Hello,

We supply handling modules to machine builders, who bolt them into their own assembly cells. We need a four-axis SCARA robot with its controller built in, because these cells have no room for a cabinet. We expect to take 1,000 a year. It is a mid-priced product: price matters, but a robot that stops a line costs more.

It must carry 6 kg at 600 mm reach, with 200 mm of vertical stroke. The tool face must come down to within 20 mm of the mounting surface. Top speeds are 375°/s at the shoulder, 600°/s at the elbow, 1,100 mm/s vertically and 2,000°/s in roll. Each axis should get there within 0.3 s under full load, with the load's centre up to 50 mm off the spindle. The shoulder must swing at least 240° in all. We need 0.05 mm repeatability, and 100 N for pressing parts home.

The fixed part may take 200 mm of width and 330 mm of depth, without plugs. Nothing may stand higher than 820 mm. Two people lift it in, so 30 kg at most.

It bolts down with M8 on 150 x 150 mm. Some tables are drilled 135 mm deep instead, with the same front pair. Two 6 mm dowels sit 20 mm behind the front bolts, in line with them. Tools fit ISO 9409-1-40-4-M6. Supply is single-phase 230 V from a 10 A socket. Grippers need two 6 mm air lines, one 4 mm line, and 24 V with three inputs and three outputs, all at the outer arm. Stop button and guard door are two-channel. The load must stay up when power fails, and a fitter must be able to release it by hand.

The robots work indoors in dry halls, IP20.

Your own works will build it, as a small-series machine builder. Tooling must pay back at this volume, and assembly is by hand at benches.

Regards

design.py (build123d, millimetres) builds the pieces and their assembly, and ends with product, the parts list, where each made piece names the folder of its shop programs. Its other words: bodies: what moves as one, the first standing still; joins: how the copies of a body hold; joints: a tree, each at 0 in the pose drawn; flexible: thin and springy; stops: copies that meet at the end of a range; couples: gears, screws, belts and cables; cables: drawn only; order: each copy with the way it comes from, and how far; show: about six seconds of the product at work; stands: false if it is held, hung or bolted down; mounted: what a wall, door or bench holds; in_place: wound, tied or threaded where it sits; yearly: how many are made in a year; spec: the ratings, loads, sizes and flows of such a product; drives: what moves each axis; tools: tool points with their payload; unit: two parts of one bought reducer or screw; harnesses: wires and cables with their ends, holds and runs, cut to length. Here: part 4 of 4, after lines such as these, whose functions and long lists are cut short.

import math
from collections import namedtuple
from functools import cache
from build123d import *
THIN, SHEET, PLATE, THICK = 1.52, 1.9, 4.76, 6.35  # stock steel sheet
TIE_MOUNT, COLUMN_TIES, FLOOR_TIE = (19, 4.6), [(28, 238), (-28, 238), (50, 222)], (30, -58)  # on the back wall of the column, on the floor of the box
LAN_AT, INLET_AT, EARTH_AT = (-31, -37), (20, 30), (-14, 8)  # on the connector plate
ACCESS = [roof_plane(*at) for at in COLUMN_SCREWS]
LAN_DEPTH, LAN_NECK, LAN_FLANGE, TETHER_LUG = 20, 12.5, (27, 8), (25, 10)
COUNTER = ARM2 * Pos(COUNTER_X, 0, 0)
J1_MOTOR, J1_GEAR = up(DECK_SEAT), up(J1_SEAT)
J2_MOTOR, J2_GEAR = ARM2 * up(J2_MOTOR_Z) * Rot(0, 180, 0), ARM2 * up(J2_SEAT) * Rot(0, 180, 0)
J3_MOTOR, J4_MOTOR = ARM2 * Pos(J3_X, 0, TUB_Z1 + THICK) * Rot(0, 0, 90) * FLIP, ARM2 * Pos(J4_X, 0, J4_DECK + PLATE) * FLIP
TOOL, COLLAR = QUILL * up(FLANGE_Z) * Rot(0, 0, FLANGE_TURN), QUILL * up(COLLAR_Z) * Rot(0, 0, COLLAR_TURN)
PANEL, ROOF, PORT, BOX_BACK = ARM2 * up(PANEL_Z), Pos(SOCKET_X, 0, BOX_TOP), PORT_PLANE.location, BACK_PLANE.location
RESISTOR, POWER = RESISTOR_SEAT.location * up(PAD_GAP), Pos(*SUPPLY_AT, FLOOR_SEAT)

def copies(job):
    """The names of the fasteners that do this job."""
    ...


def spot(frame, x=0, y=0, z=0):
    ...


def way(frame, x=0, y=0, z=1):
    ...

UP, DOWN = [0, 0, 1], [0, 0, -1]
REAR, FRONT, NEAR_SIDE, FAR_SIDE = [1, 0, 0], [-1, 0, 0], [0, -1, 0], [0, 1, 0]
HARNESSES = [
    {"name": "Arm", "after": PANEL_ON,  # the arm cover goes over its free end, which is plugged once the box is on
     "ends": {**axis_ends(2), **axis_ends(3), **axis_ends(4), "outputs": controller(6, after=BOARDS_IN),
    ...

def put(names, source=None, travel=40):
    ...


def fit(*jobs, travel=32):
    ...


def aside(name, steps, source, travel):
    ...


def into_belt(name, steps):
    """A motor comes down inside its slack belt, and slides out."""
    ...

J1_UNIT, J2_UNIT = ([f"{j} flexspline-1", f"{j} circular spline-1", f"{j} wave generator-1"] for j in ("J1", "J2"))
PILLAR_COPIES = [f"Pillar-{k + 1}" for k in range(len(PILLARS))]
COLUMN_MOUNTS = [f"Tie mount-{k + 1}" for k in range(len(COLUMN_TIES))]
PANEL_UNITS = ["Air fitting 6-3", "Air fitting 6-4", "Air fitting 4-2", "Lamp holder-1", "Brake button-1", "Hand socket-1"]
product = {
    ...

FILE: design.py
    # J1 and J2 are limited by their reducers. J3: 0.64 N m x 1.5 on a 20 mm lead at 85%. J4: 0.32 N m x 13.7 at 92%.
    # J4 is braked too, or the payload would wind the shaft down through the held screw nut
    "drives": [
        {"joint": "J1", "by": ["Arm motor-1", "Arm motor rotor-1"], "rated": 63, "peak": 137, "speed": 375},
        {"joint": "J2", "by": ["Arm motor-2", "Arm motor rotor-2"], "rated": 33, "peak": 73, "speed": 600},
        {"joint": "J3", "by": ["J3 motor-1", "J3 motor rotor-1"], "rated": 250, "peak": 750, "speed": 1100, "brake": True, "with": "J4"},
        {"joint": "J4", "by": ["J4 motor-1", "J4 motor rotor-1"], "rated": 4, "peak": 12, "speed": 2000, "brake": True},
    ],
    "tools": [{"on": "Tool flange-1", "at": spot(TOOL), "payload_kg": 6}],
    # Rails
    #   230 V, 7.5 A   (14 A for 0.2 s) inlet with filter and T10 A fuse -> supply; earth to its own stud, and on to the supply (Mains) and the box (Base)
    #   48 V, 31 A     supply -> control board, 40 A fuse (Base) -> MOSFET switch with soft start and ideal diode -> drive board (Bus), on three Mega-Fit contacts a pole.
    #                  Four axes at rated torque and top speed take 1487 W of the supply's 1600. With J1 and J2 at peak torque, copper loss included,
    #                  they take 2900 W (60 A) at the end of a 0.2 s run-up, of 3200 W for 3 s. The planner allows no more than these 60 A
    #   48 V, 2 A      behind a fuse of its own, straight from the supply, for the converters of both boards (Link); the drive board's also run from the bus
    #   24 V, 1.5 A    control board: behind a 1 A fuse brakes, lamp, button and thermal switch, behind a 0.25 A fuse the stop circuit, behind a 0.5 A fuse the pendant
    #   24 V, 0.84 A   isolated, behind a 1 A fuse and with its own return: the IO socket and the hand socket
    #   12, 5, 3.3 V   0.5 A each, drive board: gate drivers, encoders, processors; 3.3 V on the control board too
    #   3.6 V          lithium cell on the control board (Link): the encoders count turns with the power off; 0.47 F on the drive board bridges a change of cell
    # Loads and inputs; the motors give 0.094 N m an ampere, the reducers pass 75%
    #   J1 motor, 11.1 A and 24 A peak, and encoder: stage 1 of the drive board (Shoulder)
    #   J2, J3, J4 motors, 9.2, 6.8, 3.4 A and 20, 20, 10 A peak, and encoders: stages 2 to 4 (Arm); each stage has six 100 A MOSFETs and RS-485
    #   J3 and J4 brakes, 0.3 and 0.25 A: a low-side MOSFET of the control board, 11 V on its gate from the processor's optocoupler or from the brake button (Arm)
    #   lamp: a low-side switch (Arm); the fan is inside the supply
    #   hand socket (Arm) and IO socket (Base): inputs and short-proof high-side switches, all behind optocouplers on the control board
    #   braking resistor: chopper of the drive board, 1325 W at 54 V against 1160 W from J1 and J2, by an XT60 plug (Resistor).
    #     Its mean 75 W go into the base's wall and the fan's outgoing air, away from the boards
    #   stop button and guard door on the safety socket; stop button, key switch and enabling switch on the pendant socket: two contacts each,
    #     in the coils of the force-guided relays K1 and K2 (Base). The key picks the guard door (automatic) or the enabling switch (manual, 250 mm/s at most);
    #     without a pendant a bridging plug picks automatic. K1 cuts the bus and the brakes' feed, K2 the stages' pulses and the brakes' MOSFET.
    #     The processor reads both ways back. The stages then short their motors, which brakes the arm. The resistor's thermal switch cuts the bus too
    "harnesses": HARNESSES,
    "cables": [{"d": 1.2, "finish": "steel", "through": [  # the LAN cap's tether
        ["base", spot(PORT, LAN_AT[0], LAN_AT[1] - 4, THIN + LAN_NECK + 10), DOWN], ["base", spot(PORT, LAN_AT[0], LAN_AT[1] - 32, 28), DOWN],
        ["base", spot(PORT, LAN_AT[0], LAN_AT[1] - 42, 20), FRONT], ["base", spot(PORT, LAN_AT[0], LAN_AT[1] - TETHER_LUG[0], THIN + TETHER_LUG[1]), UP]]}],
    "order": [
        put("Base-1"), *fit("deck dowels", "column dowels"), *({"put": [mount], "path": [[-25, 0, 0], [0, -y, 0], [0, 0, 70]]} for mount, (y, _) in zip(COLUMN_MOUNTS, COLUMN_TIES)),
        {"group": "resistor", "steps": [put("Braking resistor-1"), put("Resistor pad-1", way(RESISTOR, z=-1))]},
        {"put": ["@resistor"], "path": [way(RESISTOR, z=30), [-40, 0, 0], [0, 0, 100]]}, *fit("resistor"),
        *aside("shoulder drive", [
            put(["Arm motor-1", "Arm motor rotor-1"]), put("Motor key-1", way(J1_MOTOR, 1, 0, 0), 10), put("Motor seal-1", UP), put("Deck plate-1", UP), *fit("J1 motor", travel=100),
            # Each of the reducers' O-rings is greased into its groove before the face is closed
            *aside("J1 reducer", [put(J1_UNIT), put("J1 seat seal-1", DOWN)], UP, 40), *fit("J1 reducer", "J1 washer", "J1 hub")], UP, 180),
        *fit("deck"), put("J1 output seal-1", UP),
        *aside("inner arm", [put("Inner arm-1"), put("Elbow stop-1", UP), *fit("J2 stop", travel=65)], UP, 70),
        *fit("J1 output", travel=40), put("Hub cap-1", UP), *fit("J1 cap"),
        *aside("outer arm", [
            put("Outer arm-1"), *fit("bridge dowels"), put("Elbow bumper-1", DOWN),
            *aside("J2 motor", [put(["Arm motor-2", "Arm motor rotor-2"]), put("Motor key-2", way(J2_MOTOR, 1, 0, 0), 10), put("Motor seal-2", DOWN)], UP, 90), *fit("J2 motor", travel=100),
            *aside("J2 reducer", [put(J2_UNIT), put("J2 seat seal-1", UP)], DOWN, 40), *fit("J2 reducer", "J2 washer", "J2 hub"), put("J2 output seal-1", DOWN),
            put(["Spline nut ring-1", "Spline nut-1"], DOWN), *fit("spline ring", travel=60)], UP, 60),
        *fit("J2 output", travel=45), put("Hub cap-2", DOWN), *fit("J2 cap"),

        *aside("countershaft", [
            put("Countershaft-1"), put("Counter key-1", way(COUNTER, 1, 0, 0), 10), put("Counter wheel-1", UP, 65), put("Counter pulley-1", UP, 55), put("Thrust ring-1", UP),
            *aside("bearing holder", [
                put("Countershaft holder-1"), put(["Bearing outer ring-1", "Bearing inner ring-1"], UP), put(["Inner spacer-1", "Outer spacer-1"], UP),
                put(["Bearing outer ring-2", "Bearing inner ring-2"], UP), *fit("bearing washers", "bearing keeps")], UP, 40),
            *fit("counter washer", "counter hub"),
            # The endless belts are hung round the countershaft on the bench, and go in with it
            *({"put": [belt], "in_place": "threaded"} for belt in ("J3 belt-1", "J4 output belt-1", "J4 motor belt-1"))], UP, 70),
        put("Spline pulley-1", UP, 60), *fit("spline pulley", travel=60),
        *fit("holder washers", "holder"),
        *into_belt("J4 drive", [
            put(["J4 motor-1", "J4 motor rotor-1"]), put("J4 motor pulley-1", DOWN), *fit("J4 hub"), put("J4 motor plate-1", DOWN), *fit("J4 motor", travel=110)]),
        *fit("J4 plate washers", "J4 plate", travel=110),
        *aside("ball screw", [
            put(["Shaft-1", "Screw nut-1", "Screw nut ring-1"]), put("Nut bridge-1", DOWN, 210), put("Stop sleeve-1", UP, 220), *fit("screw ring", travel=90),
            put("Drop buffer-1", UP, 180), put("Screw pulley-1", DOWN, 200), *fit("screw pulley")], UP, 220),
        *fit("bridge"),
        *into_belt("J3 drive", [
            put(["J3 motor-1", "J3 motor rotor-1"]), put("Motor key-3", way(J3_MOTOR, 1, 0, 0), 10), put("J3 motor pulley-1", DOWN), *fit("J3 washer", "J3 hub"),
            put("J3 motor plate-1", DOWN, 50), *fit("J3 motor", travel=105)]),
        *fit("J3 plate washers", "J3 plate"),
        put("Buffer-1", DOWN, 95), put("Nut cover-1", DOWN, 140), *fit("nut cover"),
        put("Tool flange-1", DOWN), put("Clamp cap-1", way(TOOL, 0, -1, 0)), *fit("tool pin", "clamp", "flat"),
        put(PILLAR_COPIES, UP, 60),
        *aside("user panel", [
            put("User panel-1"), *fit("panel clinch nuts"),
            *(step for unit, nut in zip(PANEL_UNITS, copies("panel nuts")) for step in (put(unit, UP), put(nut, DOWN))), put("Lamp dome-1", UP),
            put("Conduit flange-2", UP), *aside("arm bracket", [put("Cable bracket-2"), *fit("arm bracket nuts")], DOWN, 30), *fit("arm flange"), put("Conduit fitting-2", UP)], UP, 50),
        *fit("panel"), put("Arm cover-1", UP, 250), *fit("arm cover", travel=130), put("Top collar-1", UP), put("Retaining ring-1", UP), *fit("collar"),
        *aside("box", [
            put("Box frame-1"), put("Shoulder bumper-1", DOWN), *fit("bumper washers", "J1 bumper"), put("Conduit flange-1", UP), *fit("box flange"), {"group": "box bracket", "steps": [put("Cable bracket-1"), *fit("box bracket nuts")]},
            {"put": ["@box bracket"], "path": [[0, 0, -7], [20, 0, 0], [0, 120, 0]]}, *fit("box bracket"), put("Conduit fitting-1", UP)], UP, 40),
        *fit("box", travel=185), *(put(f"Blanking plug-{k + 1}", way(plane.location)) for k, plane in enumerate(ACCESS)),
        put(["Air fitting 4-1", "Air fitting 6-1", "Air fitting 6-2"], REAR), *fit("box air nuts", travel=15),
        {"put": ["Tie mount-4"], "path": [[0, 0, 20], [0, -50, 0]]}, put("Thermal pad-1", FAR_SIDE, 90),
        put("Drive board-1", FAR_SIDE, 90), *fit("drive board", travel=90), put("Control board-1", NEAR_SIDE, 90), *fit("control board", travel=90),
        *aside("supply", [put("Floor plate-1"), put("Power supply-1", UP), *fit("supply")], DOWN, 100), *fit("floor plate"),
        *aside("connector plate", [
            put("Connector plate-1"), put("LAN socket-1", REAR), put("LAN nut-1", FRONT), put("LAN cap-1", REAR), put("Mains inlet-1", REAR, 45), put(["Safety socket-1", "Pendant socket-1", "IO socket-1"], FRONT),
            # The stud's second washer and nut are tightened only when the three earth lugs are on
            *fit("inlet", "io", "port nuts", "earth stud", "earth washer", "earth nut", "lug washer", "lug nut", travel=40)], REAR, 50),
        *fit("connector plate"), *fit("box earth washer", "box earth", travel=90),
        put("Near side cover-1", NEAR_SIDE), *fit("near cover"), put("Far side cover-1", FAR_SIDE), *fit("far cover"),
    ],
    "show": [
        {"move": {"J1": 65, "J2": 20, "J3": 50, "J4": 90}, "seconds": 1.1}, {"move": {"J3": -120}, "seconds": 0.6}, {"move": {"J3": 50}, "seconds": 0.6},
        {"move": {"J1": -30, "J2": -110, "J4": -180}, "seconds": 1.5}, {"move": {"J3": -120}, "seconds": 0.6}, {"move": {"J3": 50}, "seconds": 0.6},
        {"move": {"J1": 0, "J2": 0, "J3": 0, "J4": 0}, "seconds": 1.1},
    ],
    "stands": False,
    "mounted": ["Base-1"],
    "spec": {"grams": 27000, "volts": 230, "watts": 1600, "ip": 20, "mates": [["Tool flange-1", "PCD 40"]],
             "loads": [{"on": "Tool flange-1", "newtons": 100, "way": UP, "at": spot(TOOL)}]},
}
